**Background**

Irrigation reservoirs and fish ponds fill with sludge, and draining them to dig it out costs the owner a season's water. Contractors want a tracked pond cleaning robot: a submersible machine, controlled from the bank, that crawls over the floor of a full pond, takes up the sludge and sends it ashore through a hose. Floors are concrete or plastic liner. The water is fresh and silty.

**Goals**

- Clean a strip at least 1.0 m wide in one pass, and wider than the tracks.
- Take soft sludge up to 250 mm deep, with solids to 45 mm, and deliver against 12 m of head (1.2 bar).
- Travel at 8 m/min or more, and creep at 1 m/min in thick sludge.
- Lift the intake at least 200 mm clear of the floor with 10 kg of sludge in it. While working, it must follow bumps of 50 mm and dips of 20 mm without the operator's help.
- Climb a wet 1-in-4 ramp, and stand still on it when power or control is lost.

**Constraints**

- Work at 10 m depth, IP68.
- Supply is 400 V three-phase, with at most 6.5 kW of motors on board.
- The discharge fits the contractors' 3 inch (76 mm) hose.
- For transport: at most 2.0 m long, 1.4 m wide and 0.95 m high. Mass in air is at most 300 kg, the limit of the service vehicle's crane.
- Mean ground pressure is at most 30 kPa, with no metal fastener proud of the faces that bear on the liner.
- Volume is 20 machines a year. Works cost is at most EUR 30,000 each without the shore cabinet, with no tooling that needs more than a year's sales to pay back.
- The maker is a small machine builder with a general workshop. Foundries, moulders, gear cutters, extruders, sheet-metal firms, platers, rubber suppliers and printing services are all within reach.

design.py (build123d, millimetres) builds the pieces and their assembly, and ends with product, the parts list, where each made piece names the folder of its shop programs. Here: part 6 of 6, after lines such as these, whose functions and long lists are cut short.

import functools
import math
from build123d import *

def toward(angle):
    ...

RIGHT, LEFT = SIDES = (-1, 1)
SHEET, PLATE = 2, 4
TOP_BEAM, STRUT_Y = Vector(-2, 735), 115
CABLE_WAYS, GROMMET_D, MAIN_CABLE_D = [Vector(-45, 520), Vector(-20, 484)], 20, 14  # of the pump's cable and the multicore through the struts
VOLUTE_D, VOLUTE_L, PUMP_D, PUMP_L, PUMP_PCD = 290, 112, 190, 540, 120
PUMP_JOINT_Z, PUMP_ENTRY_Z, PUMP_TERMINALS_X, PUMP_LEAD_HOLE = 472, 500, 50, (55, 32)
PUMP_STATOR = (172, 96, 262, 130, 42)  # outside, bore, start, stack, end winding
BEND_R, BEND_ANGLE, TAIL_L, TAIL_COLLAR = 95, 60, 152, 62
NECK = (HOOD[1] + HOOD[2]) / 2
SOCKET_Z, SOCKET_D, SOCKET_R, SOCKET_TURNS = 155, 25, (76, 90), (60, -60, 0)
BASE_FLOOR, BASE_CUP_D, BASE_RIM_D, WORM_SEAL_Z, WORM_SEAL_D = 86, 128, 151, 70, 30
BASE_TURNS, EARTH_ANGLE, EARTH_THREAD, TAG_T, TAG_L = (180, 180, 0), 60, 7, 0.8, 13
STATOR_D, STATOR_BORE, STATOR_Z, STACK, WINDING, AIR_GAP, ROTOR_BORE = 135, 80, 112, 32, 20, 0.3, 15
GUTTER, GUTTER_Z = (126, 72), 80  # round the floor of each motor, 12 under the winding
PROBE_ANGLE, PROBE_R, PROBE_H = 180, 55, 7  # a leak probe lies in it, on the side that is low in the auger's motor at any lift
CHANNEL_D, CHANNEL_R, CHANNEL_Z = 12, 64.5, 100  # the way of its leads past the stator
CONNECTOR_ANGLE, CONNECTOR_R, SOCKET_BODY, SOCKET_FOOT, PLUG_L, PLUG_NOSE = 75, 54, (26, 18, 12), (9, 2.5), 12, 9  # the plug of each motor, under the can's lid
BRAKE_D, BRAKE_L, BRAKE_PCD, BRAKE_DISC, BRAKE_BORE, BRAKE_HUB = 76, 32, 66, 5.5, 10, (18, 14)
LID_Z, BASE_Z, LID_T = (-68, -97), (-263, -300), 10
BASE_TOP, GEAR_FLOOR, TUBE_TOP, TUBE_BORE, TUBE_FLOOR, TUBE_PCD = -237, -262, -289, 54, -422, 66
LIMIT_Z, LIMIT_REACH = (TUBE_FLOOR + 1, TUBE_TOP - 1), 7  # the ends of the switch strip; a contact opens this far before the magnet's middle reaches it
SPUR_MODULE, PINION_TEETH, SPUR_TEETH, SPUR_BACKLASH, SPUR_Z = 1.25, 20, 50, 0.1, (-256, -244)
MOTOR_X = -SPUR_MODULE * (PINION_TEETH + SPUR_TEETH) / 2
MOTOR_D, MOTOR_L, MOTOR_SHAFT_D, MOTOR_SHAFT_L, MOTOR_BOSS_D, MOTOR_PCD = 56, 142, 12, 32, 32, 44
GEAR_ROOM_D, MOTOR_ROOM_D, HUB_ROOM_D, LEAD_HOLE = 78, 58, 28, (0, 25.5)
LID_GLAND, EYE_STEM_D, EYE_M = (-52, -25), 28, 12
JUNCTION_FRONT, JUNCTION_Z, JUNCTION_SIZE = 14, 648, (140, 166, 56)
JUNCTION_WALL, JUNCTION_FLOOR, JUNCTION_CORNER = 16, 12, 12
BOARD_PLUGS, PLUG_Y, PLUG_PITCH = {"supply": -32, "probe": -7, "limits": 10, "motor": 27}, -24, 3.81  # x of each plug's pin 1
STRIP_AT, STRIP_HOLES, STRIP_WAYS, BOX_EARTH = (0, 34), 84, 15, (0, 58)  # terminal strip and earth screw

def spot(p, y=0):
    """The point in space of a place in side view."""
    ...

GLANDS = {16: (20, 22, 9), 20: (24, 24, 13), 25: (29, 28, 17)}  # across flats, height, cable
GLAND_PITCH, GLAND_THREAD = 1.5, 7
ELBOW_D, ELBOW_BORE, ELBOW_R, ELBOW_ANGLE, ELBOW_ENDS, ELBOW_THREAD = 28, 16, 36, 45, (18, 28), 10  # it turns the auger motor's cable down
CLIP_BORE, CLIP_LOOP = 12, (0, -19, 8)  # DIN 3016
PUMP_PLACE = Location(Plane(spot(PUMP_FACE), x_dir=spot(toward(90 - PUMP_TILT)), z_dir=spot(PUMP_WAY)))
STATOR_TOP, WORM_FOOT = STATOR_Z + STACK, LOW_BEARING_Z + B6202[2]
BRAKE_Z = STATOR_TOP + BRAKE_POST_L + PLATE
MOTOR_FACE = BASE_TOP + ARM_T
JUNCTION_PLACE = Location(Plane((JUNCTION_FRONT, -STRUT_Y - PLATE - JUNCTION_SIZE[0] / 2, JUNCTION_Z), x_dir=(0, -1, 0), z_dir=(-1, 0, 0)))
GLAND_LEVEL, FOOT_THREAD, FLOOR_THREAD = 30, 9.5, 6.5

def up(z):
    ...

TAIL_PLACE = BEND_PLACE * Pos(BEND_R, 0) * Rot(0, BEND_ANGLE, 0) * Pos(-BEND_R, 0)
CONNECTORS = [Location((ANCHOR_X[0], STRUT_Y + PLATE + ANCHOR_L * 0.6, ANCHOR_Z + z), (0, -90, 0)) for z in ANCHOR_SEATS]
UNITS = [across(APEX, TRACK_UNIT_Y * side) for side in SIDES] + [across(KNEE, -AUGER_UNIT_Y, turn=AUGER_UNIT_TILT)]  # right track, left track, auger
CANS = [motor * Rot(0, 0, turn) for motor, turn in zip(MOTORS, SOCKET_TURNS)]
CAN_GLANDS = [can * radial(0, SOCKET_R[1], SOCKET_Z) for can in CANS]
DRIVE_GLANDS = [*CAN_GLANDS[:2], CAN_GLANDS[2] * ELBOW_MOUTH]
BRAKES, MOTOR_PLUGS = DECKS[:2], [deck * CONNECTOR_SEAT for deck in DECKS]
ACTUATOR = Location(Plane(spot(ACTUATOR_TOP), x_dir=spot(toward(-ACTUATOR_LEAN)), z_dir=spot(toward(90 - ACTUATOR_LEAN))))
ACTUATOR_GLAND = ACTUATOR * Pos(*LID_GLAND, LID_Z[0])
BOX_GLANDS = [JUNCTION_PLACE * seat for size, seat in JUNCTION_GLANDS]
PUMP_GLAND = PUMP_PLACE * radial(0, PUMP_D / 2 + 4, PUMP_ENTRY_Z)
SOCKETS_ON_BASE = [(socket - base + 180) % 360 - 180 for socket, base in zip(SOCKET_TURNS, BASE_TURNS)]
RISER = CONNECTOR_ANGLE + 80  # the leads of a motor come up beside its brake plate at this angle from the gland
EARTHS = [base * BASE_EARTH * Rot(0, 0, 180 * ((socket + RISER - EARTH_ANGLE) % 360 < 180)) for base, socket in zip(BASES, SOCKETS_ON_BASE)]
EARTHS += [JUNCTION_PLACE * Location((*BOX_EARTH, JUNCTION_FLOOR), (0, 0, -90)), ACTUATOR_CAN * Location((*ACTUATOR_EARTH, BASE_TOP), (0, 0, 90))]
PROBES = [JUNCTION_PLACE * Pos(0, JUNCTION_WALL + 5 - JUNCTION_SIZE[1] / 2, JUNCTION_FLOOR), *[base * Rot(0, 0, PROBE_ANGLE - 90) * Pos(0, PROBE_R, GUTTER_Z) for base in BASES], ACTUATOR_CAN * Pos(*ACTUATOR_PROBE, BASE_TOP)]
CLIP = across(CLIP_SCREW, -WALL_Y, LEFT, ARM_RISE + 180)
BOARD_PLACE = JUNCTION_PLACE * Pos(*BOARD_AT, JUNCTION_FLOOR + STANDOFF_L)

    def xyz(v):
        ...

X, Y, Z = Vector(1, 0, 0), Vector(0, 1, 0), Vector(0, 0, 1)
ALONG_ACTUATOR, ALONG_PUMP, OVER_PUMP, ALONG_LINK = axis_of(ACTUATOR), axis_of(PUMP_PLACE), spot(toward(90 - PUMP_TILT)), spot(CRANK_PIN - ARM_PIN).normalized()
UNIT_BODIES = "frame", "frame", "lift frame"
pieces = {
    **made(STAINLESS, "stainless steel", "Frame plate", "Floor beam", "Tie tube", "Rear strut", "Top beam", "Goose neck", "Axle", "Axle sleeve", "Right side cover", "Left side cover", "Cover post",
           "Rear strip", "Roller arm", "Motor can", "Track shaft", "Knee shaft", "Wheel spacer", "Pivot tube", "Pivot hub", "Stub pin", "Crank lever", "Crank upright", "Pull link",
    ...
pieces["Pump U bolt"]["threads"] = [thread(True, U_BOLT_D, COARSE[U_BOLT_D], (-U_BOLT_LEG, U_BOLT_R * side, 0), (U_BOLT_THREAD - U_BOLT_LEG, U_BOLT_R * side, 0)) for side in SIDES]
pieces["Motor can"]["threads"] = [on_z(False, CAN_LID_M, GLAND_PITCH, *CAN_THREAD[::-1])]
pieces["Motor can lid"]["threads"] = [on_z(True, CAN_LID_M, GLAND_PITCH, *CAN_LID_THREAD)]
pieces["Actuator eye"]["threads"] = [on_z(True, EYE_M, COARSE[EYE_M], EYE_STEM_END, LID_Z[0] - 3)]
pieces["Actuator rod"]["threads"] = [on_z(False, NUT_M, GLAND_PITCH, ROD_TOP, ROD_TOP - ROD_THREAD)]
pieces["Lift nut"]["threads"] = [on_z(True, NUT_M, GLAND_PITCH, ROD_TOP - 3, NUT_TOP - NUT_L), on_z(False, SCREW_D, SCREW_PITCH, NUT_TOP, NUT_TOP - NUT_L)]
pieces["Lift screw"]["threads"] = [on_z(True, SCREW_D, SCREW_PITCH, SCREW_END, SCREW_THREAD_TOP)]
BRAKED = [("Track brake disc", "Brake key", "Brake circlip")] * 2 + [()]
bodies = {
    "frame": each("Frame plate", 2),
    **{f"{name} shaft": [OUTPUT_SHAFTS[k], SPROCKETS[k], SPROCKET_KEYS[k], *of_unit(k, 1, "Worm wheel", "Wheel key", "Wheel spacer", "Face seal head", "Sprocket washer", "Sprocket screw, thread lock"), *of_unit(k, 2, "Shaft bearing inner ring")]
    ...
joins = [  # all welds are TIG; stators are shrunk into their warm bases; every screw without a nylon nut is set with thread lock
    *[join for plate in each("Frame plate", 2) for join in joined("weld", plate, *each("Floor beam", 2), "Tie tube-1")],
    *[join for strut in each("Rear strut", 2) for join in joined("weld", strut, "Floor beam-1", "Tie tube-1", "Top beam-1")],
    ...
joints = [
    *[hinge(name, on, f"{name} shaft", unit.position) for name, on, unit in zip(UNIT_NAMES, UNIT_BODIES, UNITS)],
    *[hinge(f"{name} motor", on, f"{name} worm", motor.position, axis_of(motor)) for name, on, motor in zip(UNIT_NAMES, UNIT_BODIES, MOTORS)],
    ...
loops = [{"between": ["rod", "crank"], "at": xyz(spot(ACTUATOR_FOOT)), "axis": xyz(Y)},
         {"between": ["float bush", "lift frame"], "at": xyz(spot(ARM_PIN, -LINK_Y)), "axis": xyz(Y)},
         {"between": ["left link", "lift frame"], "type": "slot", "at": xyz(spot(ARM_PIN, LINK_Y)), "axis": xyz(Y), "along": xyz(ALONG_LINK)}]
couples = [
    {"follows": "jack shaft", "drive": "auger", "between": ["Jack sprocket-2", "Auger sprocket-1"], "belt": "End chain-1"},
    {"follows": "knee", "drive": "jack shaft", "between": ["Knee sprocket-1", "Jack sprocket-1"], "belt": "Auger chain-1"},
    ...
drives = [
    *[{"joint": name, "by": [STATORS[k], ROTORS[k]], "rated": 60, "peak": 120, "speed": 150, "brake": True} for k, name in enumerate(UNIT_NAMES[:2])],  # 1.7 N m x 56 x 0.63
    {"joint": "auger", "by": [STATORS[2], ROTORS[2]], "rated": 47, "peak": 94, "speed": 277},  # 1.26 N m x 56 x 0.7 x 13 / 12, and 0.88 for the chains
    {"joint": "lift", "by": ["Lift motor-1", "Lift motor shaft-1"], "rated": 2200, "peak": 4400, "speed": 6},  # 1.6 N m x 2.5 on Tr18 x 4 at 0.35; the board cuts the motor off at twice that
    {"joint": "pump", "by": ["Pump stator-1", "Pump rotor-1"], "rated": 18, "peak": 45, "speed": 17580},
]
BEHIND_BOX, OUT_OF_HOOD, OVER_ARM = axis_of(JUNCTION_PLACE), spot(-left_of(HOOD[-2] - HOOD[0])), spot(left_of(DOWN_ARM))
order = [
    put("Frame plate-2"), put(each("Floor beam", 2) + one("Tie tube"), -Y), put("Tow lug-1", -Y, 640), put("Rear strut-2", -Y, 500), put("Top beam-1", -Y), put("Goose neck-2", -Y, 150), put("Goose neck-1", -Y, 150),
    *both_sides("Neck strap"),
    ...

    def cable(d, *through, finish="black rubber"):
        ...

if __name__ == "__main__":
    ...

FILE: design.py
    def via(at, way, body="frame", place=Pos()):
        return [body, xyz((place * Pos(at)).position), xyz(((place * Pos(way)).position - place.position).normalized())]

    def gland(seat, size, way, body="frame", inside=GLAND_THREAD):
        """Straight through a gland, inward (-1) or outward (1)."""
        return [via((0, 0, z), Z * way, body, seat) for z in (-inside, GLANDS[size][1])[::way]]

    def in_box(at, way):
        return via(at, way, place=JUNCTION_PLACE)

    def in_actuator(at, way):
        return via(at, way, "actuator", ACTUATOR)

    def in_pump(at, way):
        return via(at, way, "lift frame", PUMP_PLACE)

    def in_can(k, angle, r, z, way):
        """At that angle from the gland."""
        return via(toward(angle) * r + Z * z, way, UNIT_BODIES[k], CANS[k])

    def into_can(k):
        elbow = [] if BRAKED[k] else [via((0, 0, ELBOW_ENDS[0]), -Z, UNIT_BODIES[k], CAN_GLANDS[k])]
        return [*gland(DRIVE_GLANDS[k], 20, -1, UNIT_BODIES[k], ELBOW_ENDS[1] if elbow else GLAND_THREAD), *elbow, in_can(k, 0, SOCKET_R[0], SOCKET_Z, -X)]

    def to_plug(k, x):
        """The cores of a motor's cable, from the gland up beside the winding and over the brake plate."""
        return [via((SOCKET_R[0], x / 2, SOCKET_Z), -X, UNIT_BODIES[k], CANS[k]), via((SOCKET_R[0] - 9, x / 2, SOCKET_Z + 10), Z, UNIT_BODIES[k], CANS[k]),
                in_can(k, 20, CONNECTOR_R + 8 + x / 2, LEAD_Z + 2, toward(120)), via((x, -PLUG_L, LEAD_Z - BRAKE_Z), Y, UNIT_BODIES[k], MOTOR_PLUGS[k])]

    def to_socket(k, x):
        return [in_can(k, CONNECTOR_ANGLE + 50, CONNECTOR_R + x, LEAD_Z + 1, toward(CONNECTOR_ANGLE - 40)), via((x, SOCKET_BODY[1], LEAD_Z - BRAKE_Z), -Y, UNIT_BODIES[k], MOTOR_PLUGS[k])]

    def round_motor(k, start, z, x):
        """A lead round the end winding, the short way from that angle on the base, and up to the socket."""
        start -= SOCKETS_ON_BASE[k]
        turn, r = (RISER - start + 180) % 360 - 180, STATOR_D / 2 - 4
        way = math.copysign(1, turn)
        bends = [in_can(k, start + angle * way, r, z, toward(start + (angle + 90) * way)) for angle in range(25, round(abs(turn)) - 15, 20)]
        return [*bends, in_can(k, RISER + x / 2, r, BRAKE_Z - 3, Z), *to_socket(k, x)]

    def from_stator(k):
        return [in_can(k, RISER + 25, CONNECTOR_R - 2, STATOR_TOP + WINDING, Z), *to_socket(k, -5)]

    def from_earth(k):
        return [via((0, -TAG_L, 1.7), -Y, UNIT_BODIES[k], EARTHS[k]), *round_motor(k, EARTH_ANGLE, SOCKET_Z, 0)]

    def from_brake(k, side):
        return [in_can(k, RISER + 3 * side, BRAKE_D / 2, BRAKE_Z + BRAKE_L / 2, toward(RISER - 45)), *to_socket(k, side - 10)]

    def from_probe(k, side):
        """Out of the gutter, and up the channel behind the stator."""
        way = [via((0.8 * side, r - PROBE_R, z - GUTTER_Z), Z, UNIT_BODIES[k], PROBES[k + 1]) for r, z in PROBE_WAY]
        return [via((7 * side, 1, PROBE_H - 1), Y, UNIT_BODIES[k], PROBES[k + 1]), *way, *round_motor(k, PROBE_ANGLE, STATOR_TOP + 6 + side, 8 + side)]

    def from_connector(k):
        return [via((0, 0, z), -Z, place=CONNECTORS[k]) for z in (0, -20)]

    def through_strut(k, *levels):
        return [via(spot(CABLE_WAYS[k], y), -Y) for y in levels]

    def on_plug(plug, pin, way):
        return via((BOARD_PLUGS[plug] + PLUG_PITCH * (pin - 1), PLUG_Y, 10), Z * way + Y * -0.5 * way, place=BOARD_PLACE)

    STRIP_IN, STRIP_OUT, STRIP_LEVEL = STRIP_AT[1] - 10, STRIP_AT[1] + 10, JUNCTION_FLOOR + 10
    ROOM_X, ROOM_Y = [size / 2 - JUNCTION_WALL for size in JUNCTION_SIZE[:2]]

    PROBE_WAY, LEAD_Z = [(BASE_CUP_D / 2 - 2, CHANNEL_Z - 3), (CHANNEL_R + 4.4, STATOR_Z), (CHANNEL_R + 4.4, STATOR_TOP)], BRAKE_Z + 8
    LIMIT_WAY = [((*LID_GLAND, LID_Z[0] - LID_T), -Z), ((-25, -25, -110), (1, 0.2, -1)), ((6, 10, -180), (0, 0.5, -1)), ((0, 36, SPUR_Z[0] + 2), -Z), ((0, 31, GEAR_FLOOR + 3), -Y),
                 ((*LEAD_HOLE, GEAR_FLOOR - 2), -Z), ((*LEAD_HOLE, LIMIT_Z[1]), -Z)]
    # Supply, from the cabinet on the bank (isolator, 30 mA breaker, radio receiver; its stop button, or loss of radio, drops all contactors and the brakes' supply):
    #   400 V 3~ 11.3 A, pump starter with motor breaker -> lower connector -> 4 x 2.5 + 2 x 1 cable -> pump motor, its earth and its thermal switches
    #   400 V 3~ 0.8 A each, two track inverters with sine filters -> upper connector -> 18 x 1 cable, its 400 V and 24 V cores screened from each other -> terminal strip -> 4 x 1 + 6 x 0.5 cables -> plugs -> track motors
    #   400 V 3~ 1.1 A, reversing auger starter with overload relay -> upper connector -> terminal strip -> 4 x 1 + 4 x 0.5 cable -> plug -> auger motor
    #   earth and screens -> terminal strip -> tag in the junction box, which is bolted to the frame, and tag on the base of each motor and the actuator; their seats and threads are masked from anodising
    #   each motor's plug carries its phases and earth, then an empty pair of ways, then thermal switch, leak probe and brake
    #   thermal switches of the track and auger motors, in one loop -> terminal strip -> upper connector -> contactors
    #   24 V 1.6 A, the inverters' brake output -> upper connector -> terminal strip -> both track brakes, which their springs close when it drops
    #   24 V 10 A fused supply with the up, down and leak lines -> upper connector -> board J1; relays K1 and K2 -> J2 -> lift motor (2.2 A; the board cuts it off at 4.4 A until the button is let go)
    #   limit contacts -> board J3, in series with the relay coils; the leak probes of box, motors and actuator, in parallel -> board J4. The lift screw holds without a brake.
    cables = [
        cable(MAIN_CABLE_D, *from_connector(0), via((-66, 180, 607), (0.6, 0.4, -1)), via((-46, 172, 546), (0.1, -0.7, -1)), *through_strut(0, STRUT_Y + PLATE, STRUT_Y), via((18, 37, 540), (1, -0.1, 0.4)),
              via((120, 25, 600), (1, -0.1, 0.6)), via((256, 9, 663), (1, -0.1, -0.2)), *gland(PUMP_GLAND, 25, -1, "lift frame", PUMP_D / 2 - 6 - PUMP_TERMINALS_X)),
        *[cable(3, in_pump((PUMP_TERMINALS_X + 5 + 4 * k, 18, PUMP_JOINT_Z + 20), Y), in_pump((PUMP_LEAD_HOLE[0] + 4 * k, PUMP_LEAD_HOLE[1], PUMP_JOINT_Z + 4), -Z),
                in_pump((PUMP_LEAD_HOLE[0] + 4 * k, PUMP_LEAD_HOLE[1], sum(PUMP_STATOR[2:])), -Z), finish=colour) for k, colour in zip((-1, 0, 1), ("brown plastic", "black plastic", "grey plastic"))],
        cable(MAIN_CABLE_D, *from_connector(1), via((0, 190, 640), (0.6, 0.3, -1)), via((0, 196, 535), (-0.2, -0.3, -1)), *through_strut(1, STRUT_Y + PLATE, 1 - STRUT_Y),
              via((-18, -149, 498), (0.1, -1, 1)), *gland(BOX_GLANDS[3], 25, -1, inside=JUNCTION_WALL)),
        cable(11, *gland(BOX_GLANDS[2], 20, 1, inside=JUNCTION_WALL), via((-2, -129, 797), (0.4, 1, 0.1)), via((57, -43, 764), (0.8, 1, -0.6)), via((140, -5, 722), (1, -0.5, 0.1)), *into_can(0)),
        cable(11, *gland(BOX_GLANDS[1], 20, 1, inside=JUNCTION_WALL), via((-14, -166, 805), (0.1, 1, 0.2)), via((45, -35, 805), (1, 1, 0)), via((142, 8, 760), (1, 0.4, -0.5)), *into_can(1)),
        cable(12, *gland(BOX_GLANDS[0], 20, 1, inside=JUNCTION_WALL), via((26, -336, 686), (1, -0.2, 0)), via((170, -320, 676), (1, 0, -0.2)), via((320, -300, 616), (1, 0.2, -0.6)), via((420, -230, 535), (0.5, 1, -0.6)),
              via((490, -118, 462), (1, 0.4, -0.4), "lift frame"), *[via(Vector(CLIP_LOOP) + X * x, -X, "lift frame", CLIP) for x in (10, -10)], via((800, -112, 470), (1, 0.1, 0.2), "lift frame"),
              via((930, -80, 570), (0.15, 0.1, 1), "lift frame"), *into_can(2)),
        *[cable(2.4, *to_plug(k, x), finish=colour) for k in range(len(UNITS)) for x, colour in ((-6, "brown plastic"), (0, "green plastic"), (6, "blue plastic"))],
        *[cable(4, *from_stator(k), finish="brown plastic") for k in range(len(UNITS))],
        *[cable(2.4, *from_earth(k), finish="green plastic") for k in range(len(UNITS))],
        *[cable(1.4, *from_brake(k, side), finish="red plastic") for k in range(len(BRAKES)) for side in SIDES],
        *[cable(1.2, *from_probe(k, side), finish="blue plastic") for k in range(len(UNITS)) for side in SIDES],
        cable(9, *gland(BOX_GLANDS[4], 16, 1, inside=JUNCTION_WALL), via((-70, -150, 462), (-0.5, 1, -0.1)), via((-95, 20, 450), (-0.2, 1, 0.1)), via((-175, 95, 560), (0, 0.1, 1), "actuator"),
              via((-163, 80, 738), (0.2, -0.4, 1), "actuator"), via((-139, 8, 797), (0.3, -1, 0), "actuator"), *gland(ACTUATOR_GLAND, 16, -1, "actuator", LID_T)),
        *[cable(2, in_actuator((*LID_GLAND, LID_Z[0] - LID_T), -Z), in_actuator((MOTOR_X, 17 * side, MOTOR_FACE + MOTOR_L + 5), Y), finish=colour) for side, colour in zip(SIDES, ("red plastic", "black plastic"))],
        *[cable(1.2, *[in_actuator(Vector(at) + X * 1.3 * k, way) for at, way in LIMIT_WAY], finish="grey plastic") for k in (-1, 0, 1)],
        *[cable(1.2, via((7 * side, 0, PROBE_H), Z, "actuator", PROBES[4]), in_actuator((side - 25, -48, -130), (-0.3, 0.2, 1)), in_actuator((*LID_GLAND, LID_Z[0] - LID_T), Z), finish="blue plastic") for side in SIDES],
        cable(2.4, in_actuator((*LID_GLAND, LID_Z[0] - LID_T), -Z), in_actuator((-52, -46, -125), -Z), in_actuator((-54, -56, BASE_TOP + 20), -Z), via((0, -TAG_L, 1.7), Y, "actuator", EARTHS[4]), finish="green plastic"),
        *[cable(4, in_box((-25, -ROOM_Y, GLAND_LEVEL), Y), in_box((x / 2 - 12, -25, 47), Y), in_box((x, STRIP_IN, STRIP_LEVEL), (0, 1, -0.5)), finish="grey plastic") for x in (-24, 0, 24)],
        cable(4, in_box((-24, STRIP_OUT, STRIP_LEVEL), Y), in_box((-25, ROOM_Y, GLAND_LEVEL), Y), finish="grey plastic"),
        cable(4, in_box((0, STRIP_OUT, STRIP_LEVEL), (0.5, 1, 0.2)), in_box((25, ROOM_Y, GLAND_LEVEL), (0.4, 1, 0.2)), finish="grey plastic"),
        cable(4, in_box((24, STRIP_OUT, STRIP_LEVEL), (0.8, 1, 0.4)), in_box((ROOM_X, 43, GLAND_LEVEL), (1, -0.6, 0.1)), finish="grey plastic"),
        cable(2.4, in_box((-35, STRIP_OUT, STRIP_LEVEL), Y), via((0, -TAG_L, 1.7), Y, place=EARTHS[3]), finish="green plastic"),
        *[cable(1.6, in_box((-25, -ROOM_Y, GLAND_LEVEL), Y), on_plug("supply", pin, -1), finish="grey plastic") for pin in range(1, 6)],
        *[cable(d, on_plug(plug, pin + 1, 1), in_box((25, -ROOM_Y, GLAND_LEVEL), -Y), finish="grey plastic") for plug, ways, d in (("limits", 3, 1.2), ("motor", 2, 1.6)) for pin in range(ways)],
        *[cable(1.2, in_box((7 * side, 5 - ROOM_Y, JUNCTION_FLOOR + PROBE_H), Z), on_plug("probe", pin, -1), finish="blue plastic") for pin, side in enumerate(SIDES, 1)],
        *[cable(1.2, on_plug("probe", pin, 1), in_box((25, -ROOM_Y, GLAND_LEVEL), -Y), finish="blue plastic") for pin in (1, 2)],
        *[cable(1.2, on_plug("probe", pin, -1)[:2] + [xyz(BEHIND_BOX)], in_box((5 * pin, -15, 50), Y), in_box((5 * pin, STRIP_AT[1] - 5, STRIP_LEVEL + 11), (0, 1, -0.5)), finish="blue plastic") for pin in (1, 2)],
        cable(2.4, in_box((-30, STRIP_IN, STRIP_LEVEL), (0, -1, 1)), in_box((0, -20, 52), (1, -1, 0)), in_box((25, -ROOM_Y, GLAND_LEVEL), -Y), finish="green plastic"),
    ]

    product = {
        "name": "Tracked pond cleaning robot", "yearly": 20,
        "pieces": pieces, "bodies": bodies, "joins": joins, "joints": joints, "loops": loops, "couples": couples, "drives": drives, "cables": cables, "order": order,
        "rolls": {"along": xyz(X), "wheels": [[f"wheel {k}", f"Road wheel-{k}"] for k in (1, 4, 5, 8)], "driven_by": "wheel 1"},
        "tools": [{"on": "Hood back-1", "at": xyz(spot(NECK)), "payload_kg": 10}],  # the sludge that the hood holds when it is lifted, an estimate
        "show": [{"move": {"lift": 70, "float": 0}, "seconds": 1.5}, {"move": {"right track": 360, "left track": 360}, "seconds": 1.5, "steady": True}, {"move": {"lift": -12, "float": 0}, "seconds": 1.5},
                 {"move": {"lift": -18, "float": 6.5}, "seconds": 0.5},
                 {"move": {"right track": 720, "left track": 720, "auger": 900, "pump": -3600}, "seconds": 3, "steady": True}],
        "spec": {"grams": 230000, "volts": 400, "watts": 6500, "ip": 68, "depth_m": 10, "use": "outdoor, wet",
                 "flows": [{"of": "water", "bar": 1.2, "in": xyz(spot(NECK) + ALONG_PUMP * 20), "out": xyz((TAIL_PLACE * up(TAIL_L - 10)).position), "bore": 45}]},
    }
